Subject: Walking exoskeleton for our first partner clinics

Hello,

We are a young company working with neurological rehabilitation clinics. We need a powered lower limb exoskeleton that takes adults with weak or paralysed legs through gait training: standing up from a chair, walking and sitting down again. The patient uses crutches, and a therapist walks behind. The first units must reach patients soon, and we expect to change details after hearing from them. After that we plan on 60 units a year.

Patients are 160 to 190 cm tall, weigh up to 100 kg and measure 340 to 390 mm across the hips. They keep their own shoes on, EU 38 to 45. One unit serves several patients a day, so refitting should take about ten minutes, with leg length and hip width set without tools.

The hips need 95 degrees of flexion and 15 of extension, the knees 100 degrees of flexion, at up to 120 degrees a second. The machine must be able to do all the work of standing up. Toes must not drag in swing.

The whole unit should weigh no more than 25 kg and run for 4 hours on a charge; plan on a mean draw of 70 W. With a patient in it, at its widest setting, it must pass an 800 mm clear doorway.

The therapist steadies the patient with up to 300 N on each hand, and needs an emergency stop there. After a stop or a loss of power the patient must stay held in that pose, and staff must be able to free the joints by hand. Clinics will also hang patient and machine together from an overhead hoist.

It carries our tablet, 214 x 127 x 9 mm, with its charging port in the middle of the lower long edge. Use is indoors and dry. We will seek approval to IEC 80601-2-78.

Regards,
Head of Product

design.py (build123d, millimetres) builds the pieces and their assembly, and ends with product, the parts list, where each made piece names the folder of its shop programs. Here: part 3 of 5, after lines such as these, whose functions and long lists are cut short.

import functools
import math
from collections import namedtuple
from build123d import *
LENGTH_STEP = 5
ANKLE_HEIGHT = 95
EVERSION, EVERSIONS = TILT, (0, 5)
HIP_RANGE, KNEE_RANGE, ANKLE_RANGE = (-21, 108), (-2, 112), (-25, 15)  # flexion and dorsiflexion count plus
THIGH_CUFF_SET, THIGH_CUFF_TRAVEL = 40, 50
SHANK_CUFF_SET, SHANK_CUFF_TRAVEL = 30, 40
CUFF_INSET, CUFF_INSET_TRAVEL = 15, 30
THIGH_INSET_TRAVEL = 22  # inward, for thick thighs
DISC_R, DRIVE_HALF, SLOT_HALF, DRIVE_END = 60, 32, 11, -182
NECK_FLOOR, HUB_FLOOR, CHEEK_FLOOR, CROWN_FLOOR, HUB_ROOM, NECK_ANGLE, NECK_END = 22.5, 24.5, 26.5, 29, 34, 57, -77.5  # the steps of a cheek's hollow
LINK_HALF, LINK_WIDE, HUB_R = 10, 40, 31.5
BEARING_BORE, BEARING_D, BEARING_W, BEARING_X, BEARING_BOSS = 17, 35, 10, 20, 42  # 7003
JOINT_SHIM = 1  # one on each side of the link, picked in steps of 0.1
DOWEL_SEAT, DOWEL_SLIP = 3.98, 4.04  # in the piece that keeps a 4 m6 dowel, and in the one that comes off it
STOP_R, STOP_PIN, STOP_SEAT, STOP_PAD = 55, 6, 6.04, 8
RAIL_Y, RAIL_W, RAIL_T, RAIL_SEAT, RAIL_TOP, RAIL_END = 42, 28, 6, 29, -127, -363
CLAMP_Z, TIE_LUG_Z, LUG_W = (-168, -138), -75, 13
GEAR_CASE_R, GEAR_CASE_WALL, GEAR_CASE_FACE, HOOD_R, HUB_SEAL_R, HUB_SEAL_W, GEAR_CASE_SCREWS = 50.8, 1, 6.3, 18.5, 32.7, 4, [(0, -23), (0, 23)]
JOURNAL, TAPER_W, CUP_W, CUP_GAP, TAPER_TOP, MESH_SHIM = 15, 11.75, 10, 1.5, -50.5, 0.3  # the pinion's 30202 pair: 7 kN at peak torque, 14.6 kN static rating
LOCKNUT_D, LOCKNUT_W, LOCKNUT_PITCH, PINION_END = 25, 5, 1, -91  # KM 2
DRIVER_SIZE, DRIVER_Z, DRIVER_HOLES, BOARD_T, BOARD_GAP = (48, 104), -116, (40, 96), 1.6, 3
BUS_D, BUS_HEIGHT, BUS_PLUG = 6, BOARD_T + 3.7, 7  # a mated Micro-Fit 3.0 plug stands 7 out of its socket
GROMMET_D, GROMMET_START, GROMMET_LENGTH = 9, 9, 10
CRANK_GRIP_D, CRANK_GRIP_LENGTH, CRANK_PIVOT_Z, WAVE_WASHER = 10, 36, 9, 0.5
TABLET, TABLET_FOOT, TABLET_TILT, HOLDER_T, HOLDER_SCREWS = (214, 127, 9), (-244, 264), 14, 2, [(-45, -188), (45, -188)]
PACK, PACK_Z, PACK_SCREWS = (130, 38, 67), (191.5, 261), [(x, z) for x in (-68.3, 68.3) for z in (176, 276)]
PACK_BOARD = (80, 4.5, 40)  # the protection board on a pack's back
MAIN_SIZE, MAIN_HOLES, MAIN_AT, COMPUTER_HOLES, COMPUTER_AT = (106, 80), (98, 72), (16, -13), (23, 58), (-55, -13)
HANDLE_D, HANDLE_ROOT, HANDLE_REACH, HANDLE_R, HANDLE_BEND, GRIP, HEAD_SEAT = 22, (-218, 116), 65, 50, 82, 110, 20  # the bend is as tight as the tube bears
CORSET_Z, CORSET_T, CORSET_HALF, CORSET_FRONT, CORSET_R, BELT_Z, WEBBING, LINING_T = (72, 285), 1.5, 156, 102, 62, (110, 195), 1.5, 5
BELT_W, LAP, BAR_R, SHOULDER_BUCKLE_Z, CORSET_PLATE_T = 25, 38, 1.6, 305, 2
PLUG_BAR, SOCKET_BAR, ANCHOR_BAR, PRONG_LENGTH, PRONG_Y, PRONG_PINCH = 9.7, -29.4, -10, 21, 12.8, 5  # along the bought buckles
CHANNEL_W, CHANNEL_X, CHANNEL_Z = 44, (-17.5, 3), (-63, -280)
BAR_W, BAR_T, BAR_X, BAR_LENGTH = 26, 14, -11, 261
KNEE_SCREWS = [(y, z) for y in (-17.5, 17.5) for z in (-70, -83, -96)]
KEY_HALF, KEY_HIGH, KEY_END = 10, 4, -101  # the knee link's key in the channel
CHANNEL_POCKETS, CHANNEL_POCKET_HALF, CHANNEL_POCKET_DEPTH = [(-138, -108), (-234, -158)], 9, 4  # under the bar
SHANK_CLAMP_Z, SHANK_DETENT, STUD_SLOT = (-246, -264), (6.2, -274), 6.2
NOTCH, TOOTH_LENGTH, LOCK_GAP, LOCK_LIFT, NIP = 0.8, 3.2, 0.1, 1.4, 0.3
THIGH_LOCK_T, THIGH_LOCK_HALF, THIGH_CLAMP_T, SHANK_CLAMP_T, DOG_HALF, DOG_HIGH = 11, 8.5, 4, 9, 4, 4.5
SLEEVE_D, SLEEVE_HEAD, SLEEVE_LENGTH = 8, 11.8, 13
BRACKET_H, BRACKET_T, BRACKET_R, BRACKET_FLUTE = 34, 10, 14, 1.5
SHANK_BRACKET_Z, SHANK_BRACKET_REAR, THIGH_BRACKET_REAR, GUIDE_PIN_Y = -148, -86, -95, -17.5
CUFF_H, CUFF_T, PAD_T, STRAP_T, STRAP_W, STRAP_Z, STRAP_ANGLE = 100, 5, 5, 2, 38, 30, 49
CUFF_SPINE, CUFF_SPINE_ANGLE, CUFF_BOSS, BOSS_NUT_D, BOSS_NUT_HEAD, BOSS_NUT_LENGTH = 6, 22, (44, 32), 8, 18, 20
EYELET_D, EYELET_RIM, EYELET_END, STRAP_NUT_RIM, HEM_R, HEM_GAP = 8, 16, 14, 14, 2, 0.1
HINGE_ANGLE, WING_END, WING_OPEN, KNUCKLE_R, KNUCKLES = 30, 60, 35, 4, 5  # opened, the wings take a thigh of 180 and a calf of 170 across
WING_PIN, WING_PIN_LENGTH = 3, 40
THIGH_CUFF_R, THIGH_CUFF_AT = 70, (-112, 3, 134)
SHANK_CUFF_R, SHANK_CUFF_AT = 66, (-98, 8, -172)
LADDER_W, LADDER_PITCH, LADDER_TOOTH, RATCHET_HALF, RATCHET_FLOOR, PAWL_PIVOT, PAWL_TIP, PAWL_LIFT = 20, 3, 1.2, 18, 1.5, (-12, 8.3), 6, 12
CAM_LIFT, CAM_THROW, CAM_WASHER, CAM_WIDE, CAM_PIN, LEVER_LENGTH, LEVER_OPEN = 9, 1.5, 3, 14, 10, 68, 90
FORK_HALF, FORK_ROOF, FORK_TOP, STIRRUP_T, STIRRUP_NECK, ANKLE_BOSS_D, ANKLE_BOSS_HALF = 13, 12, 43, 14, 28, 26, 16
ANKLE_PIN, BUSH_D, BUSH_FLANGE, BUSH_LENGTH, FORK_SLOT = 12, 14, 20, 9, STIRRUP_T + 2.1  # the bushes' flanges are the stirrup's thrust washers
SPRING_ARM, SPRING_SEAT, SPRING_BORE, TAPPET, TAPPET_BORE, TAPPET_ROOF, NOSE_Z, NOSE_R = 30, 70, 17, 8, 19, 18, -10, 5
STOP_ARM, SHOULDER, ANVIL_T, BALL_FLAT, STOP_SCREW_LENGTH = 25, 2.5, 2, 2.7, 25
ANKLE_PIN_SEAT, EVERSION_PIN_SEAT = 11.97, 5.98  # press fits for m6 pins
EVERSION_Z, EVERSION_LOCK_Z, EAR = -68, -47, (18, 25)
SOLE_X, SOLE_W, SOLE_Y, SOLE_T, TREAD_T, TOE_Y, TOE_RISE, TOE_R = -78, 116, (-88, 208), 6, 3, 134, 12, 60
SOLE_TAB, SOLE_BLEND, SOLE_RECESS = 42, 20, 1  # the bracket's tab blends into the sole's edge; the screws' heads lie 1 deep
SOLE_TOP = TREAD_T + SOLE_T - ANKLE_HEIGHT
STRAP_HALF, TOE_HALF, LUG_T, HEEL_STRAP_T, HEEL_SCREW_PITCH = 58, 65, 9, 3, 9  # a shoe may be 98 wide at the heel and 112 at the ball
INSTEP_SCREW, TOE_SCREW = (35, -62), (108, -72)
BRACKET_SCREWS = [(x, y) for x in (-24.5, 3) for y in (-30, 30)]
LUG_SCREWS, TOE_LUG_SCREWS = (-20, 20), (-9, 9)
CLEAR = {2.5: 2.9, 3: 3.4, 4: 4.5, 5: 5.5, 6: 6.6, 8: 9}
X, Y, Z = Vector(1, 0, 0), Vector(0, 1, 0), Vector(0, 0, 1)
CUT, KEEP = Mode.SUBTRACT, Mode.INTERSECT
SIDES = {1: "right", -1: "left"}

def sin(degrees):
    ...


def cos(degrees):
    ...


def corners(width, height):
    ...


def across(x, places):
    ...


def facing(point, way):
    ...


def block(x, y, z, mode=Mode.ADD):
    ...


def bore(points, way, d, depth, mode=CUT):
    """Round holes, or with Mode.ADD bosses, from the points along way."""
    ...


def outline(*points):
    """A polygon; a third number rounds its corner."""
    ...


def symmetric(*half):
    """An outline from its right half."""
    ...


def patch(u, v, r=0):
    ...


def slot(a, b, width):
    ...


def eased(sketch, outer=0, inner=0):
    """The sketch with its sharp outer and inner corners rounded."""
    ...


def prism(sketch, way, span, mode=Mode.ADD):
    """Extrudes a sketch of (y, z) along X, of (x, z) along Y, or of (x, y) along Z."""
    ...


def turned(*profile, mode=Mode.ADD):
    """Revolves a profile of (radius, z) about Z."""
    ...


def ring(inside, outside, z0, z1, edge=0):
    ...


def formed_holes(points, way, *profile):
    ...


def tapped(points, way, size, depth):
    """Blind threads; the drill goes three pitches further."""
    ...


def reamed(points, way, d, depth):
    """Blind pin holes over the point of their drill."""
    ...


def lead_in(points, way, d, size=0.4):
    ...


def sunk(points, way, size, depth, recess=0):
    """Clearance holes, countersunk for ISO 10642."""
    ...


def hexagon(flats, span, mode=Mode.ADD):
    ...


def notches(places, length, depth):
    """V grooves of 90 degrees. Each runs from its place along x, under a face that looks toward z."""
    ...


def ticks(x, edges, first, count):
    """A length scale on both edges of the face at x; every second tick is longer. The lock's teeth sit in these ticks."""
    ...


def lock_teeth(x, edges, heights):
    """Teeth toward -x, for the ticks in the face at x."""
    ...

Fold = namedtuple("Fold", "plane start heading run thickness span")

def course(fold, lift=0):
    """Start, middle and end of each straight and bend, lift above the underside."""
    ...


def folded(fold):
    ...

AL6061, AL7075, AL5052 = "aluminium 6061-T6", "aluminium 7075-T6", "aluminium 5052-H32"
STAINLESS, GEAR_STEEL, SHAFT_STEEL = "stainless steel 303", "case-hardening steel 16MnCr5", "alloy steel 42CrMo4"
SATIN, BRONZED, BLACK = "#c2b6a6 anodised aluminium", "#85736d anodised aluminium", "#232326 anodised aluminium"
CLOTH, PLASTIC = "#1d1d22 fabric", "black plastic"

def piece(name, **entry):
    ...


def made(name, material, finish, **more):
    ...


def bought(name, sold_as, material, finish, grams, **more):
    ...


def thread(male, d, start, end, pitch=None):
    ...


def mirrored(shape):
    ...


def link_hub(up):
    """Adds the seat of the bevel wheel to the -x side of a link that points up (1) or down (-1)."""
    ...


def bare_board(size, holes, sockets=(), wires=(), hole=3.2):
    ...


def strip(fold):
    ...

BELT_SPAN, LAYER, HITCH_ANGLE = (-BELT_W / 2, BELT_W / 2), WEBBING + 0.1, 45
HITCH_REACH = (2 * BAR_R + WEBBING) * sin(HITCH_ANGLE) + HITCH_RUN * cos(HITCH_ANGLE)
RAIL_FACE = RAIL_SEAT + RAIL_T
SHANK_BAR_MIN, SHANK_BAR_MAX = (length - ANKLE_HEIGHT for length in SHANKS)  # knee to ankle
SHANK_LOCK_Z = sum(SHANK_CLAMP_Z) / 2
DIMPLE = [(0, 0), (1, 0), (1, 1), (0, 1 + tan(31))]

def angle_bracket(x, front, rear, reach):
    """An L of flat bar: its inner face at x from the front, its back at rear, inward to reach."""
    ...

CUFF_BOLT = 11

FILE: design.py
@made("Thigh bracket", AL7075, SATIN)
def make_thigh_bracket():
    with BuildPart() as bracket:
        ahead, inmost = RAIL_Y + THIGH_CUFF_TRAVEL - THIGH_CUFF_SET, THIGH_CUFF_AT[0] - THIGH_INSET_TRAVEL - CUFF_BOLT
        angle_bracket(-RAIL_FACE - BRACKET_T, ahead + RAIL_W / 2, THIGH_BRACKET_REAR, inmost - 9)
        prism(slot((RAIL_Y - THIGH_CUFF_SET, 0), (ahead, 0), SLEEVE_D + 0.2), X, (-RAIL_FACE - BRACKET_T, -RAIL_FACE), CUT)
        prism(slot((-58, 0), (-16, 0), 14), X, (-RAIL_FACE - BRACKET_T, -RAIL_FACE), CUT)
        prism(slot((inmost, 0), (THIGH_CUFF_AT[0] + CUFF_BOLT, 0), STUD_SLOT), Y, (THIGH_BRACKET_REAR, THIGH_BRACKET_REAR + BRACKET_T), CUT)
    return bracket.part


@made("Thigh clamp", AL7075, SATIN)
def make_thigh_clamp():
    """Straddles the cuff's bracket and presses it onto the rail; its feet stay clear, and a tongue in the rail's slot keeps it square."""
    z, low, back = -CLAMP_Z[0], THIGH_LOCK_HALF + 0.2 - CLAMP_Z[1], RAIL_FACE + BRACKET_T + THIGH_CLAMP_T
    with BuildPart() as clamp:
        prism(patch((-9, 9), (low, z + BRACKET_H / 2 + 4), 2), X, (RAIL_FACE + NIP, back))
        block((RAIL_FACE - 4, back), (-3, 3), (low, z))
        block((0, RAIL_FACE + BRACKET_T), (-9, 9), (z - BRACKET_H / 2 - 0.05, z + BRACKET_H / 2 + 0.05), CUT)
        bore([(back, 0, z)], -X, SLEEVE_D + 0.2, THIGH_CLAMP_T)
        lead_in([(back, 0, z)], -X, SLEEVE_D + 0.2, (SLEEVE_HEAD - SLEEVE_D - 0.2) / 2)
    return clamp.part


@made("Thigh lock", AL7075, SATIN)
def make_thigh_lock():
    """The thigh lever draws its teeth into the inner rail, and won't shut between two steps"""
    z, back = -CLAMP_Z[1], RAIL_FACE + THIGH_LOCK_T
    with BuildPart() as lock:
        prism(patch((-RAIL_W / 2, RAIL_W / 2), (z - THIGH_LOCK_HALF, z + THIGH_LOCK_HALF), 2), X, (RAIL_FACE + LOCK_GAP, back))
        lock_teeth(RAIL_FACE, RAIL_W / 2, [z + k * LENGTH_STEP for k in (-1, 0, 1)])
        bore([(back, 0, z)], -X, STUD_SLOT, THIGH_LOCK_T)
        bore([(back, 0, z)], -X, 11, 6)
    return lock.part


def knee_key(play, root):
    """Outline of the key that takes the knee's torque into the channel, with the shoulder above it."""
    return symmetric((CHANNEL_W, CHANNEL_Z[0] + 5), (CHANNEL_W, CHANNEL_Z[0]), (KEY_HALF + play, CHANNEL_Z[0], root), (KEY_HALF + play, KEY_END - 20 * play, 3.2))


@made("Knee link", AL7075, SATIN)
def make_knee_link():
    with BuildPart() as link:
        with BuildSketch(mode=Mode.PRIVATE) as shape:
            Circle(HUB_R)
            half = [(LINK_WIDE / 2, 0), (LINK_WIDE / 2, -55, 8), (CHANNEL_W / 2, -64, 8), (CHANNEL_W / 2, -104, 4)]
            add(symmetric(*half))
        prism(eased(shape.sketch, inner=8), X, (-LINK_HALF, LINK_HALF))
        with BuildSketch(mode=Mode.PRIVATE) as lap:
            add(patch((-CHANNEL_W, CHANNEL_W), CHANNEL_Z))
            add(knee_key(0, 3.2), mode=CUT)
        prism(lap.sketch, X, (-LINK_HALF, CHANNEL_X[1]), CUT)
        block((-LINK_HALF, CHANNEL_X[1] - KEY_HIGH), (-CHANNEL_W, CHANNEL_W), CHANNEL_Z, CUT)
        bore(across(LINK_HALF, KNEE_SCREWS), -X, CLEAR[4], LINK_HALF)
        link_hub(-1)
    return link.part


@made("Shank channel", AL7075, SATIN)
def make_shank_channel():
    floor, face = BAR_X + BAR_T / 2, CHANNEL_X[1]
    with BuildPart() as channel:
        half = [(CHANNEL_W / 2, CHANNEL_Z[0]), (CHANNEL_W / 2, SHANK_BRACKET_Z - 22, 8), (CHANNEL_W / 2 - 4, SHANK_BRACKET_Z - 34, 8), (CHANNEL_W / 2 - 4, CHANNEL_Z[1], 2)]
        prism(symmetric(*half), X, CHANNEL_X)
        block((CHANNEL_X[0], floor), (-BAR_W / 2 - 0.05, BAR_W / 2 + 0.05), CHANNEL_Z, CUT)
        for span in CHANNEL_POCKETS:
            prism(patch((-CHANNEL_POCKET_HALF, CHANNEL_POCKET_HALF), span, 6.5), X, (floor, floor + CHANNEL_POCKET_DEPTH), CUT)
        tapped(across(face, KNEE_SCREWS), -X, 4, 10.2)
        prism(knee_key(0.02, 3.6), X, (face - KEY_HIGH - 0.2, face), CUT)
        block((CHANNEL_X[0], CHANNEL_X[0] + DOG_HIGH), (-CHANNEL_W, CHANNEL_W), (SHANK_LOCK_Z - DOG_HALF - 0.05, SHANK_LOCK_Z + DOG_HALF + 0.05), CUT)
        bore([(face, 0, SHANK_BRACKET_Z)], -X, 6, face - floor)
        reamed([(face, side * GUIDE_PIN_Y, SHANK_BRACKET_Z) for side in SIDES], -X, 6, 7)
        bore([(face, 0, z) for z in SHANK_CLAMP_Z], -X, CLEAR[6], face - floor)
        bore(across(face, [SHANK_DETENT]), -X, 4, face - floor)
    return channel.part


@made("Shank bar", AL7075, SATIN)
def make_shank_bar():
    """The lower half of the telescopic shank; it ends in the ankle's fork."""
    lengths = range(SHANK_BAR_MIN, SHANK_BAR_MAX + 1, LENGTH_STEP)
    with BuildPart() as bar:
        prism(patch((-BAR_W / 2, BAR_W / 2), (0, BAR_LENGTH), 3), X, (-BAR_T / 2, BAR_T / 2))
        rear, front, top, nose = -SPRING_ARM - SPRING_BORE / 2 - 2, SPRING_BORE / 2 + 2 - SPRING_ARM, SPRING_SEAT + 3, STOP_ARM + 8.5
        prism(outline((front, top, 2), (rear, top, 2), (rear, -14, 5), (14, -14, 12), (nose, 8, 8), (nose, 28, 2), (BAR_W / 2, 28, 3.2), (BAR_W / 2, top), (-BAR_W / 2, top), (-BAR_W / 2, FORK_TOP - 2, 3.2), (front, FORK_TOP - 2, 3.2)),
              X, (-FORK_HALF, FORK_HALF))
        for side in SIDES:
            block((side * BAR_T / 2, side * FORK_HALF), (-BAR_W / 2 - 3, nose), (FORK_TOP, top), CUT)
            block((side * (SPRING_BORE / 2 + 2), side * FORK_HALF), (rear, nose), (FORK_TOP, top), CUT)
        bore([(-ANKLE_BOSS_HALF, 0, 0)], X, ANKLE_BOSS_D, 2 * ANKLE_BOSS_HALF, Mode.ADD)
        block((-FORK_SLOT / 2, FORK_SLOT / 2), (rear, nose), (-20, FORK_ROOF), CUT)
        prism(slot((0, SHANK_BAR_MIN + SHANK_CLAMP_Z[1]), (0, SHANK_BAR_MAX + SHANK_CLAMP_Z[0]), STUD_SLOT), X, (-BAR_T, BAR_T), CUT)
        bore([(-ANKLE_BOSS_HALF, 0, 0)], X, BUSH_D, 2 * ANKLE_BOSS_HALF)
        bore([(0, STOP_ARM, FORK_ROOF)], Z, 10, 16)  # dorsiflexion stop
        bore([(0, -SPRING_ARM, SPRING_SEAT)], -Z, SPRING_BORE, 2 * SPRING_SEAT)  # houses the spring
        bore([(0, -SPRING_ARM, TAPPET_ROOF)], -Z, TAPPET_BORE, SPRING_SEAT)
        for side in SIDES:
            lead_in([(side * ANKLE_BOSS_HALF, 0, 0)], -side * X, BUSH_D)
            formed_holes([(side * BAR_T / 2, side * SHANK_DETENT[0], length + SHANK_DETENT[1]) for length in lengths], -side * X, *DIMPLE)
            ticks(side * BAR_T / 2, BAR_W / 2, SHANK_BAR_MIN + CHANNEL_Z[1] + LENGTH_STEP, len(lengths) + 7)
    return bar.part


@made("Shank clamp", AL7075, SATIN)
def make_shank_clamp():
    """Its teeth sit in the bar's ticks and its two dogs in the channel's flanges; x runs inward from the bar's face"""
    half = CHANNEL_W / 2 - 4
    with BuildPart() as clamp:
        prism(symmetric((BAR_W / 2, 20, 3), (BAR_W / 2, 8, 3.2), (half, DOG_HALF), (half, -DOG_HALF), (BAR_W / 2, -8, 3.2), (BAR_W / 2, -20, 3)), X, (LOCK_GAP, SHANK_CLAMP_T))
        lock_teeth(0, BAR_W / 2, [k * LENGTH_STEP for k in (-3, -2, 2, 3)])
        for side in SIDES:
            block((-DOG_HIGH, LOCK_GAP), (side * (BAR_W / 2 + 0.2), side * half), (-DOG_HALF, DOG_HALF))
        sunk([(SHANK_CLAMP_T, 0, z - SHANK_LOCK_Z) for z in SHANK_CLAMP_Z], -X, 6, SHANK_CLAMP_T)
    return clamp.part


@made("Shank bracket", AL7075, SATIN)
def make_shank_bracket():
    face, ahead, outmost = CHANNEL_X[1], SHANK_CUFF_TRAVEL - SHANK_CUFF_SET, SHANK_CUFF_AT[0] + CUFF_INSET
    with BuildPart() as bracket:
        angle_bracket(face, ahead + CHANNEL_W / 2, SHANK_BRACKET_REAR, outmost - CUFF_INSET_TRAVEL - 28)
        prism(slot((GUIDE_PIN_Y - SHANK_CUFF_SET, 0), (ahead, 0), STUD_SLOT), X, (face, face + BRACKET_T), CUT)
        prism(slot((outmost - CUFF_INSET_TRAVEL - CUFF_BOLT, 0), (outmost + CUFF_BOLT, 0), STUD_SLOT), Y, (SHANK_BRACKET_REAR, SHANK_BRACKET_REAR + BRACKET_T), CUT)
        prism(patch((outmost - CUFF_INSET_TRAVEL - 23, -16), (-11, 11), 5.5), Y, (SHANK_BRACKET_REAR, SHANK_BRACKET_REAR + 4), CUT)
        prism(patch((SHANK_BRACKET_REAR, ahead + 16), (-11, 11), 5.5), X, (face + BRACKET_T - BRACKET_FLUTE, face + BRACKET_T), CUT)
        depths = [Plane((face + BRACKET_T, ahead - step, BRACKET_H / 2), -X, Z) for step in range(0, SHANK_CUFF_TRAVEL + 1, LENGTH_STEP)]
        insets = [Plane((outmost - step, SHANK_BRACKET_REAR, BRACKET_H / 2), Y, Z) for step in range(0, CUFF_INSET_TRAVEL + 1, LENGTH_STEP)]
        notches([mark.location for mark in depths + insets], 5, 0.4)
    return bracket.part


def round_cuff(radius, angle, z):
    """A place on a cuff, turned from its back, with z pointing outward."""
    way = Vector(sin(angle), -cos(angle), 0)
    return facing(way * radius + Z * z, way)

def hinge_place(radius):
    """On the pin of the wing at +x: x runs along the wing, y toward the leg."""
    return Rot(0, 0, HINGE_ANGLE) * Pos(0, -radius - 1, 0)


def cuff_wall(radius, start, end):
    ring(2 * (radius - CUFF_T), 2 * radius, -CUFF_H / 2, CUFF_H / 2)
    prism(outline((0, 0), *[(2 * radius * sin(a), -2 * radius * cos(a)) for a in (start, end)]), Z, (-CUFF_H, CUFF_H), KEEP)


def knuckles(place, odd, hole):
    """Every second knuckle of a hinge, and room for the others. Gives their places."""
    pitch = CUFF_H / KNUCKLES
    own, others = ([place * Pos(0, 0, (k + 0.5) * pitch - CUFF_H / 2) for k in range(first, KNUCKLES, 2)] for first in (odd, 1 - odd))
    with Locations(*own):
        Cylinder(KNUCKLE_R, pitch)
    with Locations(*others):
        Cylinder(KNUCKLE_R + 0.3, pitch + 0.3, mode=CUT)
    with Locations(place):
        Cylinder(hole / 2, CUFF_H, mode=CUT)
    return own


def cuff_shell(radius, back, level, gusset=True):
    """The back of a cuff, which swells toward its middle, with a boss that reaches to the bracket and a hinge at each edge. The nuts' heads lie inside, under the pad."""
    edge = round_cuff(radius, CUFF_SPINE_ANGLE, 0).position
    with BuildPart() as shell:
        cuff_wall(radius, -HINGE_ANGLE, HINGE_ANGLE)
        for flip in (0, 180):
            knuckles(Rot(0, flip, 0) * hinge_place(radius), 0, WING_PIN)
        with BuildPart(mode=Mode.PRIVATE) as boss:
            prism(symmetric((edge.X, -radius / 2), (edge.X, edge.Y), (CUFF_BOSS[0] / 2 - 3, -radius - CUFF_SPINE, 10)), Z, (-CUFF_H / 2, CUFF_H / 2))
            prism(patch((-CUFF_BOSS[0] / 2, CUFF_BOSS[0] / 2), (level - CUFF_BOSS[1] / 2, level + CUFF_BOSS[1] / 2), 6), Y, (back, -radius / 2))
            if gusset:
                prism(outline((back + 1, level), (back + 1, level - CUFF_BOSS[1] / 2), (-radius, -CUFF_H / 3), (-radius, level)), X, (-CUFF_BOLT, CUFF_BOLT))
            bore([(0, 0, -CUFF_H)], Z, 2 * radius - CUFF_T, 2 * CUFF_H)
        add(boss.part)
        bore([(side * CUFF_BOLT, back, level) for side in SIDES], Y, BOSS_NUT_D, radius)
        bore([(side * CUFF_BOLT, back + BOSS_NUT_LENGTH + 0.5, level) for side in SIDES], Y, BOSS_NUT_HEAD + 0.5, radius)
    return shell.part


def cuff_wing(radius):
    """Shut, its edge butts on the shell's; open, the ribs on its knuckles meet the shell's back."""
    with BuildPart() as wing:
        cuff_wall(radius, HINGE_ANGLE, WING_END)
        fillet(wing.edges().filter_by(lambda e: abs(e.length - CUFF_T) < 0.01).group_by(Axis.X)[-1], 8)
        with Locations(*[place * Rot(0, 0, WING_OPEN - 11) * Pos(-KNUCKLE_R - 0.75, -1.25, 0) for place in knuckles(hinge_place(radius), 1, WING_PIN + 0.4)]):
            Box(4.5, 2.5, CUFF_H / KNUCKLES - 2)
        with Locations(*[round_cuff(radius + 1 - CUFF_T, STRAP_ANGLE, z) for z in (-STRAP_Z, STRAP_Z)]):
            Cylinder(EYELET_D / 2, 3 * CUFF_T, mode=CUT)
            Cylinder(STRAP_NUT_RIM / 2 + 0.2, CUFF_T, align=(Align.CENTER, Align.CENTER, Align.MAX), mode=CUT)
    return wing.part


@made("Thigh wing", "PA12", PLASTIC)
def make_thigh_wing():
    return cuff_wing(THIGH_CUFF_R)


@made("Shank wing", "PA12", PLASTIC)
def make_shank_wing():
    return cuff_wing(SHANK_CUFF_R)


@made("Thigh cuff", "PA12", PLASTIC)
def make_thigh_cuff():
    """Plain under its boss, where the shank's bracket comes at full flexion."""
    return cuff_shell(THIGH_CUFF_R, THIGH_BRACKET_REAR + BRACKET_T - THIGH_CUFF_AT[1], -CLAMP_Z[0] - THIGH_CUFF_AT[2], gusset=False)


@made("Shank cuff", "PA12", PLASTIC)
def make_shank_cuff():
    return cuff_shell(SHANK_CUFF_R, SHANK_BRACKET_REAR + BRACKET_T - SHANK_CUFF_AT[1], SHANK_BRACKET_Z - SHANK_CUFF_AT[2])


def cuff_band(inside, thickness, start, sweep, width):
    outside = inside + thickness
    return Fold(Plane.XY, (outside * sin(start), -outside * cos(start)), start, [(sweep, inside)], thickness, (-width / 2, width / 2))


THIGH_PAD, SHANK_PAD = (cuff_band(r - CUFF_T - PAD_T, PAD_T, 0.5, HINGE_ANGLE - 1, CUFF_H + 8) for r in (THIGH_CUFF_R, SHANK_CUFF_R))

# A closure arches over a limb toward +y. The strap rises at +x and carries the ratchet at the top. The toothed ladder, drawn
# on the same side, is turned over to rise at -x; it carries the pad, and runs through the ratchet by the length of its tongue.
Closure = namedtuple("Closure", "strap ladder pad screw top tongue eyelet")
STRAP_END, LADDER_LIFT = 9, STRAP_T + RATCHET_FLOOR + 0.1


def closure(screw, heading, lead, top, tongue, width, pad_width, eyelet=False):
    """From its screw, the strap runs toward heading; lead brings it upright. Round an eyelet its end is folded back and box-stitched."""
    ahead, flat = Vector(cos(heading), sin(heading)), RATCHET_HALF + 2
    foot = Fold(Plane.XY, tuple(screw + ahead.cross(Z) * STRAP_T - ahead * (EYELET_END if eyelet else STRAP_END))[:2], heading, lead, STRAP_T, (-width / 2, width / 2))
    side = course(foot._replace(run=[*lead, 1]), STRAP_T)[-1][0]
    radius, tighter = side.X - flat, LADDER_LIFT / (1 - cos(35))
    rise = top - radius - side.Y
    strap = foot._replace(run=[*lead, rise, (90, radius), flat + RATCHET_HALF])
    if eyelet:
        jog = math.degrees(math.acos((STRAP_T + HEM_GAP) / (STRAP_T + 2 * HEM_R)))
        hem = [lead[0] - (STRAP_T + 2 * HEM_R) * sin(jog), (jog, HEM_R), (-180 - jog, HEM_R)]
        strap = strap._replace(start=tuple(Vector(foot.start) + ahead * lead[0] + ahead.cross(Z) * HEM_GAP)[:2], heading=heading + 180, run=[*hem, *strap.run])
    ladder = foot._replace(run=[*lead, rise + LADDER_LIFT, (90, radius), flat + tongue], span=(-LADDER_W / 2, LADDER_W / 2))
    run = [(60, radius - PAD_T), 2 * flat + tighter * sin(35), (35, radius - tighter - PAD_T), (50, radius - PAD_T)]
    return Closure(strap, ladder, Fold(Plane.XY, (flat + radius * sin(60), top - radius / 2), 120, run, PAD_T, (-pad_width / 2, pad_width / 2)), facing(screw, ahead.cross(Z)), top, tongue, eyelet)


THIGH_CLOSURE, SHANK_CLOSURE = (closure(round_cuff(r, STRAP_ANGLE, 0).position, STRAP_ANGLE, [EYELET_END + 10.5, (90 - STRAP_ANGLE, 6)], r - 7, tongue, STRAP_W, STRAP_W + 10, eyelet=True)
                                for r, tongue in ((THIGH_CUFF_R, 150), (SHANK_CUFF_R, 75)))  # girths of 330 to 540 and 310 to 440


def screwed_strap(closure, *folds):
    with BuildPart(mode=Mode.PRIVATE) as strap:
        for fold in folds or [closure.strap]:
            folded(fold)
        with Locations(closure.screw):
            Cylinder((EYELET_D if closure.eyelet else CLEAR[4]) / 2, 10, mode=CUT)
    return strap.part


def make_ladder(closure):
    """Saw teeth, steep toward the screw, run from the tip to the foot of the arch. Round an eyelet the end is moulded twice as thick."""
    arch, tongue = course(closure.ladder)[-2:]
    back = Wire([Edge.make_three_point_arc(*arch), Edge.make_line(tongue[0], tongue[2])])
    spot = lambda from_tip, lift: tuple(back @ (1 - from_tip / back.length) + (back % (1 - from_tip / back.length)).cross(Z) * lift)[:2]
    roots = range(3 * LADDER_PITCH, int(back.length), LADDER_PITCH)
    eye = closure.strap._replace(run=closure.ladder.run[:1], span=closure.ladder.span, start=tuple(course(closure.ladder)[0][2])[:2])
    with BuildPart() as ladder:
        add(screwed_strap(closure, closure.ladder, *[eye] * closure.eyelet))
        saw = [p for root in roots[1:] for p in (spot(root - 0.3, LADDER_TOOTH), spot(root, 0.05))]
        prism(outline(spot(roots[0], 0.05), *saw, *[spot(root, -STRAP_T / 2) for root in roots[::-1]]), Z, closure.ladder.span)
    return ladder.part


@made("Thigh pad", "foam", CLOTH)
def make_thigh_pad():
    return strip(THIGH_PAD)


@made("Shank pad", "foam", CLOTH)
def make_shank_pad():
    return strip(SHANK_PAD)


@made("Thigh strap", "fabric", CLOTH)
def make_thigh_strap():
    return screwed_strap(THIGH_CLOSURE)


@made("Shank strap", "fabric", CLOTH)
def make_shank_strap():
    return screwed_strap(SHANK_CLOSURE)


@made("Thigh strap pad", "foam", CLOTH)
def make_thigh_strap_pad():
    return strip(THIGH_CLOSURE.pad)


@made("Shank strap pad", "foam", CLOTH)
def make_shank_strap_pad():
    return strip(SHANK_CLOSURE.pad)


@made("Cam lever", AL7075, BLACK)
def make_cam_lever():
    """Pivots about y and presses toward -z; shut, its eccentric stands just past centre."""
    with BuildPart() as lever:
        with BuildSketch(mode=Mode.PRIVATE) as shape:
            add(slot((-0.1, -CAM_THROW), (0, 0), 2 * (CAM_LIFT - CAM_THROW)))
            add(outline((0, CAM_LIFT - CAM_THROW), (24, CAM_LIFT - CAM_THROW, 60), (LEVER_LENGTH, 0, 1.2), (LEVER_LENGTH - 0.5, -3, 1.2), (24, 2.4, 50), (0, 1.5)))
        prism(shape.sketch, Y, (-CAM_WIDE / 2, CAM_WIDE / 2))
        fillet(lever.edges().filter_by(Axis.Y).sort_by_distance((CAM_LIFT, 0, 2))[0], 3.2)
        bore([(0, -CAM_WIDE, 0)], Y, CAM_PIN, 2 * CAM_WIDE)
        prism(slot((-2 * CAM_LIFT, 0), (-0.1, 0), 6.4), Z, (-CAM_LIFT, 3.1), CUT)
    return lever.part


def cam_pin_blank():
    with BuildPart() as blank:
        ring(0, CAM_PIN - 0.05, -CAM_WIDE / 2, CAM_WIDE / 2, 0.5)
    return blank.part


@made("Cam pin", SHAFT_STEEL, "blackened steel")
def make_cam_pin():
    with BuildPart() as pin:
        add(cam_pin_blank())
        bore([(0, -CAM_PIN, 0)], Y, 6, 2 * CAM_PIN)
    return pin.part


# ================================================================ Ankle and foot
@made("Ankle stirrup", AL7075, SATIN)
def make_ankle_stirrup():
    """Its round nose bears the spring's tappet and its heel is the plantar stop; the front shoulder carries the anvil of the stop screw."""
    heel = [tuple(Vector(y, FORK_ROOF).rotate(Axis.Z, -ANKLE_RANGE[0]))[:2] for y in (-9, -16)]
    seat, reach, waist = SHOULDER - ANVIL_T, STOP_ARM + 6, STIRRUP_NECK / 2
    base = [(EAR[0], EVERSION_Z - 7, 2), (EAR[0], EVERSION_LOCK_Z + 9, 10)]
    with BuildPart() as stirrup:
        with BuildSketch(mode=Mode.PRIVATE) as shape:
            add(outline(*base, (waist, -22, 10), (reach, -8, 3), (reach, seat), (0, seat), (-5, 8), *heel, (-17, NOSE_Z - 4), (-waist, NOSE_Z - 7), *[(-y, z, r) for y, z, r in base[::-1]]))
            add(slot((-SPRING_ARM, NOSE_Z), (0, NOSE_Z - 11), 2 * NOSE_R))
            Circle(BUSH_FLANGE / 2 + 0.5)
        prism(eased(shape.sketch, inner=3.2), X, (-STIRRUP_T / 2, STIRRUP_T / 2))
        bore([(-STIRRUP_T, 0, 0)], X, ANKLE_PIN_SEAT, 2 * STIRRUP_T)
        for side in SIDES:
            lead_in([(side * STIRRUP_T / 2, 0, 0)], -side * X, ANKLE_PIN_SEAT)
            tapped([(0, side * EAR[0], EVERSION_LOCK_Z)], -side * Y, 6, 9)  # blind, and in the wide base, below the neck
        reamed([(0, STOP_ARM + 1, seat)], -Z, DOWEL_SEAT, 4.5)
        bore([(0, -EAR[1], EVERSION_Z)], Y, 6.05, 2 * EAR[1])
    return stirrup.part


def strap_wall(x):
    prism(outline((-42, SOLE_TOP), (42, SOLE_TOP), (42, -48, 6), (-42, -48, 6)), X, x)
    bore([(x[0], side * INSTEP_SCREW[0], INSTEP_SCREW[1] - drop) for side in SIDES for drop in (0, HEEL_SCREW_PITCH)], X, 4, LUG_T)


@made("Foot bracket", AL7075, BLACK)
def make_foot_bracket():
    wall, swing = SOLE_X + STRAP_HALF, (EVERSION_LOCK_Z - EVERSION_Z) * sin(EVERSIONS[1] / 2)
    with BuildPart() as bracket:
        strap_wall((wall - LUG_T, wall))
        prism(outline((wall, -42), (10, -33, 6), (10, 33, 6), (wall, 42)), Z, (SOLE_TOP, SOLE_TOP + 8))
        for side in SIDES:
            block((-9, 10), (side * (EAR[0] + 0.03), side * EAR[1]), (SOLE_TOP, EVERSION_LOCK_Z + 9))
        bore([(0, -EAR[1], EVERSION_Z)], Y, EVERSION_PIN_SEAT, 2 * EAR[1])
        bore([(swing, -EAR[1], EVERSION_LOCK_Z)], Y, 7.9, 2 * EAR[1])  # the screws' play is the range of the eversion
        tapped([(x, y, SOLE_TOP) for x, y in BRACKET_SCREWS if x < wall], Z, 5, 9.5)
        bore([(x, y, SOLE_TOP) for x, y in BRACKET_SCREWS if x > wall], Z, 5, 8)
    return bracket.part


@made("Heel lug", AL6061, BLACK)
def make_heel_lug():
    with BuildPart() as lug:
        strap_wall((-LUG_T / 2, LUG_T / 2))
        prism(slot((-16, -60), (16, -60), 13), X, (-LUG_T, LUG_T), CUT)
        tapped([(0, y, SOLE_TOP) for y in LUG_SCREWS], Z, 5, 9.5)
    return lug.part


@made("Toe lug", AL6061, BLACK)
def make_toe_lug():
    with BuildPart() as lug:
        prism(outline((-15, SOLE_TOP), (15, SOLE_TOP), (15, TOE_SCREW[1] + 8, 6), (-15, TOE_SCREW[1] + 8, 6)), X, (-LUG_T / 2, LUG_T / 2))
        bore([(-LUG_T, 0, TOE_SCREW[1])], X, 4, 2 * LUG_T)
        tapped([(0, y, SOLE_TOP) for y in TOE_LUG_SCREWS], Z, 5, 9.5)
    return lug.part


LUG_X, TOE_LUG_X = STRAP_HALF - LUG_T / 2, TOE_HALF - LUG_T / 2
SOLE_SCREWS = [*[(x - SOLE_X, y) for x, y in BRACKET_SCREWS], *[(-LUG_X, y) for y in LUG_SCREWS], *[(side * TOE_LUG_X, TOE_SCREW[0] + y) for side in SIDES for y in TOE_LUG_SCREWS]]
SOLE, TREAD = (Fold(Plane.YZ, (SOLE_Y[0], z), 0, [TOE_Y - SOLE_Y[0], (TOE_RISE, r), SOLE_Y[1] - TOE_Y - 12], t, (-SOLE_W / 2, SOLE_W / 2))
               for z, r, t in ((SOLE_TOP - SOLE_T, TOE_R, SOLE_T), (-ANKLE_HEIGHT, TOE_R + SOLE_T, TREAD_T)))


def sole_layer(fold):
    """Round at heel and toe, with the toe turned up; x = 0 is the foot's middle."""
    with BuildPart(mode=Mode.PRIVATE) as layer:
        folded(fold)
        ends = layer.edges().filter_by(lambda e: abs(e.length - fold.thickness) < 0.01).group_by(Axis.Y)
        fillet(ends[0] + ends[-1], 46)
    return layer.part


@functools.cache
def sole_plate():
    with BuildPart() as plate:
        add(sole_layer(SOLE))
        prism(patch((-STRAP_HALF - 3, 11 - SOLE_X), (-SOLE_TAB, SOLE_TAB), 9), Z, (SOLE_TOP - SOLE_T, SOLE_TOP))
        fillet([plate.edges().filter_by(Axis.Z).sort_by_distance((SOLE_W / 2, side * SOLE_TAB, SOLE_TOP))[0] for side in SIDES], SOLE_BLEND)
        prism(patch((-TOE_HALF - 3, TOE_HALF + 3), (TOE_SCREW[0] - 18, TOE_SCREW[0] + 18), 6), Z, (SOLE_TOP - SOLE_T, SOLE_TOP))
        sunk([(x, y, SOLE_TOP - SOLE_T) for x, y in SOLE_SCREWS], Z, 5, SOLE_T, SOLE_RECESS)
    return plate.part


@made("Right sole plate", AL7075, BLACK)
def make_right_sole_plate():
    return sole_plate()


@made("Left sole plate", AL7075, BLACK)
def make_left_sole_plate():
    return mirrored(sole_plate())


@made("Foot tread", "rubber NR", "black rubber")
def make_foot_tread():
    return sole_layer(TREAD)


HEEL_R = 41
HEEL_STRAP = Fold(Plane.XY, (STRAP_HALF + HEEL_STRAP_T, -12), 90, [19, (90, HEEL_R), 2 * (STRAP_HALF - HEEL_R), (90, HEEL_R), 19], HEEL_STRAP_T, (-22, 30))
INSTEP_CLOSURE, TOE_CLOSURE = closure(X * STRAP_HALF, 90, [], 88, 120, 28, 64), closure(X * TOE_HALF, 90, [], 54, 60, 28, 40)


@made("Heel strap", "PP", PLASTIC)
def make_heel_strap():
    with BuildPart() as cup:
        folded(HEEL_STRAP)
        bore([(-SOLE_W, 0, -drop) for drop in (0, HEEL_SCREW_PITCH)], X, CLEAR[4], 2 * SOLE_W)
        block((-SOLE_W, SOLE_W), (-20, 7.5), (-30, -14.8), CUT)
    return cup.part


@made("Instep strap", "fabric", CLOTH)
def make_instep_strap():
    return screwed_strap(INSTEP_CLOSURE)


@made("Instep pad", "foam", CLOTH)
def make_instep_pad():
    return strip(INSTEP_CLOSURE.pad)


@made("Toe strap", "fabric", CLOTH)
def make_toe_strap():
    return screwed_strap(TOE_CLOSURE)


@made("Toe pad", "foam", CLOTH)
def make_toe_pad():
    return strip(TOE_CLOSURE.pad)


# ================================================================ Standard parts and bought units
CAP_HEAD = {2.5: 4.5, 3: 5.5, 4: 7, 5: 8.5, 6: 10, 8: 13}
BUTTON_HEAD = {3: 5.7, 4: 7.6, 5: 9.5, 6: 10.5}
KEY = {2.5: 2, 3: 2, 4: 2.5, 5: 3, 6: 4, 8: 5}


def make_screw(standard, size, length):
    r = size / 2
    with BuildPart() as screw:
        if standard == "ISO4762":
            head = [(CAP_HEAD[size] / 2, 0), (CAP_HEAD[size] / 2, 0.9 * size), (CAP_HEAD[size] / 2 - 0.1 * size, size)]
        elif standard == "ISO7380":
            head = [(BUTTON_HEAD[size] / 2, 0), (BUTTON_HEAD[size] / 2, 0.1 * size), (0.36 * BUTTON_HEAD[size], 0.39 * size), (0.42 * size, 0.55 * size)]
        else:
            head = [(1.12 * size, 0)] if standard == "ISO10642" else []
        top = head[-1][1] if head else 0
        turned((0, -length), (0.8 * r, -length), (r, 0.2 * r - length), (r, -0.62 * size if standard == "ISO10642" else 0), *head, (0, top))
        hexagon(size / 2 if standard == "ISO4026" else KEY[size], (top - 0.4 * size, top), CUT)
    return screw.part


def make_round(inside, outside, length, edge=0):
    with BuildPart() as part:
        ring(inside, outside, 0, length, edge)
    return part.part


def make_flanged(inside, outside, length, rim, thickness=1):
    """A sleeve toward -z, under a flange that stands on z = 0."""
    with BuildPart() as sleeve:
        ring(inside, outside, -length, 0)
        ring(inside, rim, 0, thickness)
    return sleeve.part


def make_nut(size, flats, height):
    with BuildPart() as nut:
        hexagon(flats, (0, height))
        bore([(0, 0, 0)], Z, size, height)
    return nut.part


GRADES = {"ISO4762": "12.9", "ISO7380": "10.9", "ISO10642": "10.9", "ISO4026": "45H"}  # all with a locking patch to DIN 267-28, which holds again after a setting
SCREWS = {
    "Cover screw": ("ISO7380", 3, 6), "Button head screw M3": ("ISO7380", 3, 6), "Cap screw M3": ("ISO4762", 3, 8), "Computer screw": ("ISO4762", 2.5, 8), "Brake screw": ("ISO4762", 3, 25), "Battery screw": ("ISO4762", 3, 40),
    "Countersunk screw M3": ("ISO10642", 3, 8), "Reader screw": ("ISO10642", 3, 12), "Countersunk screw M4": ("ISO10642", 4, 12), "Fork screw": ("ISO10642", 4, 16), "Housing screw": ("ISO10642", 5, 16), "Countersunk screw M5": ("ISO10642", 5, 12),
    "Spine screw": ("ISO4762", 5, 16), "Handle screw": ("ISO10642", 5, 30), "Strap screw": ("ISO7380", 4, 8), "Foot strap screw": ("ISO7380", 4, 12), "Shank screw": ("ISO7380", 4, 16), "Case screw": ("ISO7380", 4, 20),
    "Tie screw": ("ISO4762", 4, 80), "Wheel screw": ("ISO4762", 5, 16), "Socket screw": ("ISO4762", 5, 30), "Arm screw": ("ISO7380", 5, 16), "Seat anchor screw": ("ISO10642", 5, 16), "Cuff screw": ("ISO7380", 6, 20),
    "Rail screw": ("ISO7380", 6, 30), "Clamp screw": ("ISO4762", 6, 16), "Beam screw": ("ISO4762", 6, 60), "Tilt bolt": ("ISO4762", 8, 25),
    "Eyelet screw": ("ISO7380", 5, 10), "Set screw": ("ISO4026", 4, 8), "Crank set screw": ("ISO4026", 4, 12), "Thigh stud": ("ISO4762", 6, 90), "Shank stud": ("ISO10642", 6, 45),
}
HARDENED_PINS = {"Dowel": (4, 10), "Spine dowel": (4, 30), "Stop pin": (STOP_PIN, 40), "Eversion pin": (6, 2 * EAR[1]), "Ankle pin": (ANKLE_PIN, 2 * ANKLE_BOSS_HALF)}
PINS = HARDENED_PINS | {"Guide pin": (6, 16), "Tilt pin": (10, 20), "Crank pin": (3, 40)}  # all m6, pressed in with retaining compound
WASHERS = {"Washer M6": (6, 6.4, 12, 1.6), "Washer M8": (8, 8.4, 16, 1.6)}
STUDS = {"Short stud": 30, "Thigh cuff stud": 94}  # locked in their cam pins; turning the open lever, or the stud's nut, sets the grip
for name, (standard, size, length) in SCREWS.items():
    piece(name, bought=f"{standard} M{size}x{length} {GRADES[standard]}, zinc flake, nylon patch", finish="zinc steel")(functools.partial(make_screw, standard, size, length))
for name, (size, length) in PINS.items():
    hardened = bought(name, f"hardened dowel pin {size} m6 x {length}, steel, ISO 8734", "hardened steel, 60 HRC", "ground steel", round(0.0061 * size**2 * length, 1))
    (hardened if name in HARDENED_PINS else piece(name, bought=f"ISO2338 {size}x{length}"))(functools.partial(make_round, 0, size, length, 0.1 * size))
for name, (size, *shape) in WASHERS.items():
    piece(name, bought=f"ISO7089 M{size}")(functools.partial(make_round, *shape))
for name, fitted, grams in (("Thigh", THIGH_CLOSURE, 18), ("Shank", SHANK_CLOSURE, 13), ("Instep", INSTEP_CLOSURE, 15), ("Toe", TOE_CLOSURE, 10)):
    bought(name + " ladder", f"toothed ladder strap {LADDER_W} mm for ratchet buckles, polyurethane, {name.lower()} length", "TPE", PLASTIC, grams)(functools.partial(make_ladder, fitted))
for name, length in STUDS.items():
    piece(name, bought=f"ROD M6x{length} 8.8")(functools.partial(make_round, 0, 6, -length))
for name, size, d, length, rim, thickness, grams in (("Boss nut", 6, BOSS_NUT_D, BOSS_NUT_LENGTH, BOSS_NUT_HEAD, 1.5, 6.5), ("Strap nut", 5, EYELET_D, CUFF_T - 1, STRAP_NUT_RIM, 1, 2.1)):
    bought(name, f"knurled sleeve nut M{size} x {length}, flat head {rim}", "steel", "zinc steel", grams, threads=[thread(False, size, (0, 0, -length), (0, 0, thickness))])(functools.partial(make_flanged, size, d, length, rim, thickness))
bought("Strap eyelet", "flanged eyelet 5.3 x 8 x 4, rim 16, stainless", "stainless steel 304", "stainless steel", 2.3)(functools.partial(make_flanged, 5.3, EYELET_D, 2 * STRAP_T, EYELET_RIM))
piece("Strap insert", bought="INSERT M4x5")(functools.partial(make_round, 4, 5, -5))
piece("Cover insert", bought="INSERT M3x4")(functools.partial(make_round, 3, 4, -4))
bought("Wave washer", "wave spring washer 3.2 x 7 x 0.1, for 3 mm shaft, 12 N", "spring steel", "steel", 0.03, flexible=True)(functools.partial(make_round, 3.2, 7, WAVE_WASHER))
piece("Motor bearing inner", bought="BEARING 688")(functools.partial(make_round, 8, 10.6, 5))
piece("Motor bearing outer", bought="BEARING 688")(functools.partial(make_round, 11, 16, 5, 0.3))
ANGULAR = "angular contact ball bearing 7003, 17 x 35 x 10, sealed"
bought("Bearing inner", ANGULAR, "bearing steel 100Cr6", "steel", 13)(functools.partial(make_round, BEARING_BORE, 24.2, BEARING_W))
bought("Bearing outer", ANGULAR, "bearing steel 100Cr6", "steel", 26)(functools.partial(make_round, 24.5, BEARING_D, BEARING_W, 0.3))
bought("Shim ring", "shim ring DIN 988 17 x 24 x 1", "steel", "steel", 1.8)(functools.partial(make_round, BEARING_BORE + 0.1, 24, JOINT_SHIM))  # behind the wheel, picked for the backlash
bought("Preload shim", "shim ring DIN 988 17 x 24 x 1", "steel", "steel", 1.8)(functools.partial(make_round, BEARING_BORE + 0.1, 24, JOINT_SHIM))  # picked from 0.8 to 1.8
bought("Hub seal", "self-adhesive felt sealing ring 62.4 x 65.4 x 4, oiled", "felt", "grey felt", 0.4)(functools.partial(make_round, 2 * HUB_R - 0.6, 2 * HUB_SEAL_R, HUB_SEAL_W))
bought("Cable grommet", "slip-on strain relief sleeve 6 x 9 x 10, neoprene", "rubber CR", "black rubber", 0.4)(functools.partial(make_round, BUS_D, GROMMET_D + 0.2, GROMMET_LENGTH, 0.4))  # bonded onto the coiled cable once that is through the end cap; the plug's housing follows
bought("Blanking plug", "silicone plug 3.8 x 4", "silicone", "grey rubber", 0.05)(functools.partial(make_round, 0, 3.8, 4, 0.4))
bought("Mesh shim", "shim ring DIN 988 15 x 21 x 0.3", "steel", "steel", 0.4)(functools.partial(make_round, JOURNAL + 0.1, 21, MESH_SHIM))  # picked from 0.1 to 0.5 by the teeth's contact pattern
bought("Stop buffer", "rubber buffer sleeve 5.7 x 8 x 20, 90 Shore A", "rubber NBR", "black rubber", 0.6)(functools.partial(make_round, STOP_PIN - 0.3, STOP_PAD, 2 * LINK_HALF))
bought("Board spacer", "spacer sleeve 3.2 x 6 x 3, nylon", "PA6", "white plastic", 0.1)(functools.partial(make_round, 3.2, 6, BOARD_GAP))
bought("Cam washer", "hardened washer DIN 6340 6.4 x 17 x 3", "hardened steel", "blackened steel", 4.6)(functools.partial(make_round, 6.4, 17, CAM_WASHER))
bought("Strap washer", "large washer 4.3 x 15 x 1, stainless", "stainless steel 304", "stainless steel", 1.3)(functools.partial(make_round, 4.3, 15, 1))
bought("Ankle bush", "flanged composite bush 12 x 14 x 9, flange 20, steel and PTFE", "steel", "bronze", 3.8)(functools.partial(make_flanged, ANKLE_PIN + 0.04, BUSH_D, BUSH_LENGTH - 1, BUSH_FLANGE))


TAPER = "taper roller bearing 30202, 15 x 35 x 11.75"


@bought("Pinion bearing outer", TAPER, "bearing steel 100Cr6", "ground steel", 16)
def make_pinion_bearing_outer():
    r = BEARING_D / 2
    with BuildPart() as cup:
        turned((13.6, 0), (r - 0.6, 0), (r, 0.6), (r, CUP_W), (15.9, CUP_W))
    return cup.part


@bought("Pinion bearing inner", TAPER, "bearing steel 100Cr6", "ground steel", 34)
def make_pinion_bearing_inner():
    r = JOURNAL / 2
    with BuildPart() as cone:
        turned((r, 0.75), (10, 0.75), (10, 2), (14, 2), (15.6, 9), (11.5, 10), (11.5, TAPER_W), (r + 0.6, TAPER_W), (r, TAPER_W - 0.6))
    return cone.part


@bought("Pinion nut", "bearing lock nut KM 2, M15 x 1, DIN 981", "steel", "blackened steel", 11, threads=[thread(False, JOURNAL, (0, 0, 0), (0, 0, LOCKNUT_W), LOCKNUT_PITCH)])
def make_pinion_nut():
    with BuildPart() as nut:
        turned((JOURNAL / 2, 0), (10.5, 0), (LOCKNUT_D / 2, 1.2), (LOCKNUT_D / 2, LOCKNUT_W), (JOURNAL / 2, LOCKNUT_W))
        with PolarLocations(LOCKNUT_D / 2, 4):
            Box(4, 4, 2 * LOCKNUT_W, mode=CUT)
    return nut.part


@bought("Cuff nut", f"countersunk sleeve nut M6 x {SLEEVE_LENGTH}, hexagon socket, nylon patch", "steel", "zinc steel", 3.2, threads=[thread(False, 6, (0, 0, -SLEEVE_LENGTH), (0, 0, -3))])
def make_cuff_nut():
    r, head = SLEEVE_D / 2, SLEEVE_HEAD / 2
    with BuildPart() as nut:
        turned((0, 0), (head, 0), (r, r - head), (r, -SLEEVE_LENGTH), (3, -SLEEVE_LENGTH), (3, -3), (0, -3))
        hexagon(KEY[6], (-3, 0), CUT)
    return nut.part


@bought("Wing pin", f"slotted spring pin ISO 8752 {WING_PIN} x {WING_PIN_LENGTH}, heavy duty, 6.32 kN", "spring steel", "zinc steel", 1.3, flexible=True)
def make_wing_pin():
    with BuildPart() as pin:
        ring(WING_PIN - 1.2, WING_PIN, 0, WING_PIN_LENGTH, 0.3)
        block((-0.18, 0.18), (-WING_PIN, 0), (0, WING_PIN_LENGTH), CUT)
    return pin.part


@piece("Clinch nut", bought="CLINCH M4")
def make_clinch_nut():
    with BuildPart() as nut:
        turned((2, -0.9), (2.7, -0.9), (2.7, 0), (3.95, 0), (3.95, 2), (2, 2))
    return nut.part


@bought("Service plug", "snap-in hole plug 10, for a wall of 5.5", "HDPE", "#1f6fd0 plastic", 0.4)
def make_service_plug():
    wall = DRIVE_HALF - CHEEK_FLOOR
    with BuildPart() as plug:
        turned((0, 0.8), (5.2, 0.8), (5.8, 0), (4.9, 0), (4.9, -wall), (5.15, -wall - 0.1), (4.7, -wall - 1.4), (3.9, -wall - 1.4), (3.9, -0.4), (0, -0.4))
    return plug.part


PLUNGER, PLUNGER_SET = "ball plunger M4 x 9, slot, steel, 4 to 9 N", 0.3  # how far a dimple holds the ball in
BALL_PLUNGER_D = 4  # thread, M
BALL_PLUNGER_L = 9  # body length, without the nose
BALL_PLUNGER_NOSE = 2.5  # ball diameter
BALL_PLUNGER_S = 0.8  # stroke; the nose stands out as far
BALL_PLUNGER_SLOT = 0.6  # screwdriver slot's width; 0 with a hexagon socket
BALL_PLUNGER_HEX = 0  # hexagon socket across flats; 0 with a slot
BALL_PLUNGER_DEEP = 0.7  # depth of the slot or socket


@bought("Plunger body", PLUNGER, "mild steel", "blackened steel", 0.67, threads=[thread(True, 4, (0, 0, -9), (0, 0, 0))])
def make_ball_plunger_body():
    r = BALL_PLUNGER_NOSE / 2
    lip = 0.12 * r
    mouth = math.sqrt(r * r - max(0, r - BALL_PLUNGER_S - lip) ** 2) + 0.02
    with BuildPart() as body:
        with Locations((0, 0, -BALL_PLUNGER_L / 2)):
            Cylinder(BALL_PLUNGER_D / 2, BALL_PLUNGER_L)
        chamfer(body.edges().filter_by(GeomType.CIRCLE), 0.08 * BALL_PLUNGER_D)
        with Locations((0, 0, -lip / 2)):
            Cylinder(mouth, lip, mode=Mode.SUBTRACT)  # rolled in, keeps the ball
        with Locations((0, 0, -lip - 0.3 * BALL_PLUNGER_L)):
            Cylinder(r + 0.05, 0.6 * BALL_PLUNGER_L, mode=Mode.SUBTRACT)  # room for the spring
        if BALL_PLUNGER_SLOT:
            with Locations((0, 0, BALL_PLUNGER_DEEP / 2 - BALL_PLUNGER_L)):
                Box(2 * BALL_PLUNGER_D, BALL_PLUNGER_SLOT, BALL_PLUNGER_DEEP, mode=Mode.SUBTRACT)
        else:
            with BuildSketch(Plane.XY.offset(-BALL_PLUNGER_L)):
                RegularPolygon(BALL_PLUNGER_HEX / 2, 6, major_radius=False)
            extrude(amount=BALL_PLUNGER_DEEP, mode=Mode.SUBTRACT)
    return body.part


@bought("Plunger ball", PLUNGER, "hardened steel", "steel", 0.064)
def make_ball_plunger_ball():
    with BuildPart() as ball:
        with Locations((0, 0, BALL_PLUNGER_S - BALL_PLUNGER_NOSE / 2)):
            Sphere(BALL_PLUNGER_NOSE / 2)
    return ball.part


BUTTON, STOP, SOCKET = "sealed metal push button M12 x 0.75, momentary, 36 V 2 A", "mushroom stop switch M16 x 1, head 30, latching, twist release, 2 NC, 30 V 1 A", "round charging socket M16 x 1, keyed, 4 recessed contacts, 36 V 10 A"
bought("Button nut", BUTTON, "brass", "nickel", 1.1, threads=[thread(False, 12, (0, 0, 0), (0, 0, 3), 0.75)])(functools.partial(make_nut, 12, 14, 3))
bought("Emergency stop nut", STOP, "PA6", "grey plastic", 1.5, threads=[thread(False, 16, (0, 0, 0), (0, 0, 4), 1)])(functools.partial(make_round, 16, 20, 4))
bought("Charging socket nut", SOCKET, "brass", "nickel", 1.4, threads=[thread(False, 16, (0, 0, 0), (0, 0, 2), 1)])(functools.partial(make_nut, 16, 18, 2))


@bought("Push button", BUTTON, "stainless steel 304", "stainless steel", 5.8, threads=[thread(True, 12, (0, 0, 0), (0, 0, -12), 0.75)])
def make_push_button():
    with BuildPart() as button:
        turned((0, 1.8), (4.5, 1.8), (4.5, 1.5), (6.3, 1.5), (7, 0.8), (7, 0), (6, 0), (6, -12), (5, -12), (5, -18), (0, -18))
        for x in (-2.5, 2.5):
            block((x - 0.3, x + 0.3), (-1.2, 1.2), (-23, -18))
    return button.part


@bought("Emergency stop button", STOP, "PA6", "red plastic", 16, threads=[thread(True, 16, (0, 0, -9.5), (0, 0, 0), 1)])
def make_emergency_stop_button():
    with BuildPart() as button:
        turned((0, 27), (15, 27, 6), (15, 13), (6, 13), (6, 5), (10, 5), (10, 0), (8, 0), (8, -9.5), (7.2, -9.5), (7.2, -28), (0, -28))
        for x, y in corners(7, 6):
            block((x - 0.3, x + 0.3), (y - 1.4, y + 1.4), (-34, -28))
    return button.part


@bought("Charging socket", SOCKET, "zinc", "blackened steel", 12, threads=[thread(True, 16, (0, 0, 0), (0, 0, 11.5), 1)])
def make_charging_socket():
    with BuildPart() as socket:
        turned((0, 10), (5.6, 10), (5.6, 2), (6.6, 2), (6.6, 11.5), (8, 11.5), (8, 0), (9.5, 0), (9.5, -2.5), (8, -2.5), (8, -7.5), (0, -7.5))
        bore([(x, y, -12) for x, y in corners(5.4, 5.4)], Z, 1.5, 5, Mode.ADD)
        bore([(x, y, 10) for x, y in corners(5.4, 5.4)], -Z, 1.6, 8)
    return socket.part


@bought("Charge light bar", "LED bar, five segments, 5 V, 44 x 6", "PC", "white plastic", 3)
def make_charge_light_bar():
    with BuildPart() as bar:
        block((-6, 0), (-3, 3), (-22, 22))
        prism(patch((-4.5, 4.5), (-24, 24), 3), X, (0, 1))
    return bar.part


@bought("Battery pack", "lithium-ion battery pack 7S2P 18650, 25.55 V 5.7 Ah, 30 A, with protection board and thermistor", "lithium-ion cells", "#2a55a8 plastic", 720)
def make_battery_pack():
    with BuildPart() as pack:
        prism(patch((-PACK[0] / 2, PACK[0] / 2), (-PACK[1], 0), 9), Z, (-PACK[2] / 2, PACK[2] / 2))
        prism(patch((-PACK_BOARD[0] / 2, PACK_BOARD[0] / 2), (-PACK_BOARD[2] / 2, PACK_BOARD[2] / 2), 3), Y, (-PACK[1] - PACK_BOARD[1], -PACK[1]))
    return pack.part


@bought("Computer module", "single-board computer 65 x 30 with Bluetooth and WLAN, 5 V 2 W", "FR4", "green", 12)
def make_computer_module():
    with BuildPart() as module:
        add(bare_board((30, 65), COMPUTER_HOLES, hole=2.75))
        block((-7, 7), (-12, 2), (BOARD_T, 3))
        block((-6, 6), (7, 19), (BOARD_T, 3.4))
        block((9, 14), (-22, 22), (BOARD_T, 8))
    return module.part


SLATE = "tablet 8 inch, 1280 x 800, 5 V"


@bought("Tablet", SLATE, "PC", "white plastic", 280)
def make_tablet():
    with BuildPart() as tablet:
        prism(patch((-TABLET[0] / 2, TABLET[0] / 2), (0, TABLET[1]), 9), Z, (0, TABLET[2]))
        fillet(tablet.edges().group_by(Axis.Z)[0], 4)
        block((14 - TABLET[0] / 2, TABLET[0] / 2 - 19), (6, TABLET[1] - 6), (TABLET[2] - 1, TABLET[2]), CUT)  # 1 of room round the glass
    return tablet.part


@bought("Tablet screen", SLATE, "glass", "#39413f plastic", 50)
def make_tablet_screen():
    with BuildPart() as screen:
        block((15 - TABLET[0] / 2, TABLET[0] / 2 - 20), (7, TABLET[1] - 7), (TABLET[2] - 1, TABLET[2]))
    return screen.part


@bought("Foam grip", f"foam grip 22 x 36 x {GRIP}", "foam", "#34343a rubber", 18)
def make_foam_grip():
    with BuildPart() as grip:
        turned((HANDLE_D / 2, 0), (15.5, 0, 3), (20, GRIP * 0.4, 400), (15.5, GRIP, 3), (HANDLE_D / 2, GRIP))
    return grip.part


def buckle_bars(*places):
    """Bars at (x, layers of webbing under it)."""
    bore([(x, -BELT_W / 2 - 1, WEBBING + (layers - 1) * LAYER + BAR_R) for x, layers in places], Y, 2 * BAR_R, BELT_W + 2, Mode.ADD)


SIDE_RELEASE, RATCHET = "side-release harness buckle 25 mm, round bars, acetal, 1.5 kN", f"ratchet buckle for {LADDER_W} mm ladder straps, with sprung pawl, black"
BUCKLE_WINDOW = (-BELT_W / 2 - 0.5, BELT_W / 2 + 0.5)

@bought("Belt buckle", SIDE_RELEASE, "acetal (POM)", PLASTIC, 3.2)
def make_belt_buckle():
    with BuildPart() as socket:
        prism(patch((SOCKET_BAR - BAR_R - 1, 0), (-15.5, 15.5), 1.5), Z, (0, 8))
        fillet(socket.edges().group_by(Axis.Z)[-1], 1)
        bore([(-17, side * 18, 0) for side in SIDES], Z, 11, 8)
        block((-PRONG_LENGTH - 1, 0), (-PRONG_Y - 0.2, PRONG_Y + 0.2), (1.4, 6.6), CUT)
        block((-PRONG_LENGTH - 1, -12), (-16, 16), (1.4, 6.6), CUT)
        block((SOCKET_BAR - 5, SOCKET_BAR + 5), BUCKLE_WINDOW, (0, 8), CUT)
        buckle_bars((SOCKET_BAR, 1))
    return socket.part


@bought("Belt buckle plug", SIDE_RELEASE, "acetal (POM)", PLASTIC, 3.2)
def make_belt_buckle_plug():
    with BuildPart() as plug:
        prism(patch((0.1, 19), (-15.5, 15.5), 1.5), Z, (0, 8))
        fillet(plug.edges().group_by(Axis.Z)[-1], 1)
        block((PLUG_BAR - 5, 19), BUCKLE_WINDOW, (0, 8), CUT)
        buckle_bars((PLUG_BAR, 1), (PLUG_BAR + HITCH_REACH, 2))
        block((3 - PRONG_LENGTH, 1), (-2, 2), (1.6, 6.4))
    return plug.part


@bought("Belt buckle prong", SIDE_RELEASE, "acetal (POM)", PLASTIC, 0.3, flexible=True)
def make_belt_buckle_prong():
    """Moulded in one with the plug; it bends at its root."""
    with BuildPart() as prong:
        prism(outline((0.1, 0), (-12.1, 0), (-12.1, 1.3), (-16, 1.3), (-PRONG_LENGTH, -0.8), (-PRONG_LENGTH, -1.6), (0.1, -1.6)), Z, (-2.4, 2.4))
    return prong.part


@bought("Ratchet buckle", RATCHET, "PA6", "#25262b plastic", 8)
def make_ratchet_buckle():
    half, roof = LADDER_W / 2 + 0.2, LADDER_LIFT + LADDER_TOOTH + 0.2
    with BuildPart() as base:
        prism(outline((-RATCHET_HALF, 0), (RATCHET_HALF, 0), (RATCHET_HALF, 8, 1), (-6, 13, 8), (-RATCHET_HALF, 12, 3)), Y, (-half - 2, half + 2))
        block((-RATCHET_HALF, RATCHET_HALF), (-half, half), (RATCHET_FLOOR, 14), CUT)
        for side in SIDES:
            block((side * (RATCHET_HALF - 3), side * RATCHET_HALF), (-half, half), (roof, roof + 1.5))
        bore([(PAWL_PIVOT[0], -half, PAWL_PIVOT[1])], Y, 2.4, 2 * half, Mode.ADD)
    return base.part


@bought("Ratchet pawl", RATCHET, "PA6", "#25262b plastic", 5)
def make_ratchet_pawl():
    """The strap's pull draws it deeper into the teeth; lifting its nose lets the strap go."""
    x, z = PAWL_PIVOT
    with BuildPart() as pawl:
        tooth = [(PAWL_TIP - 3, LADDER_LIFT + 1.6), (PAWL_TIP, LADDER_LIFT + 0.1), (PAWL_TIP + 0.9, LADDER_LIFT + 4.4)]
        prism(outline((x - 5, z - 0.7), (x - 2.4, z - 0.7), (x - 1.5, z - 2.5), *tooth, (RATCHET_HALF + 4, 13), (RATCHET_HALF + 4, 15, 0.8), (4, 14.5, 20), (x - 5, z + 2, 1.5)), Y, (-LADDER_W / 2, LADDER_W / 2))
        bore([(x, -LADDER_W, z)], Y, 2.5, 2 * LADDER_W)
    return pawl.part


@bought("Ladder buckle", "ladder lock buckle 25 mm, stainless, 4 kN", "stainless steel 304", "blackened steel", 11)
def make_ladder_buckle():
    with BuildPart() as buckle:
        for side in SIDES:
            prism(patch((ANCHOR_BAR - 4, HITCH_REACH + 5), (0.5, 7), 3), Y, sorted((side * BUCKLE_WINDOW[1], side * (BUCKLE_WINDOW[1] + 2))))
        buckle_bars((ANCHOR_BAR, 1), (0, 1), (HITCH_REACH, 2))
    return buckle.part


THRUST_SCREW = f"ball-ended thrust screw M10 x {STOP_SCREW_LENGTH} with a flat on its swivelling ball, 12.9, nylon patch, 15 kN"
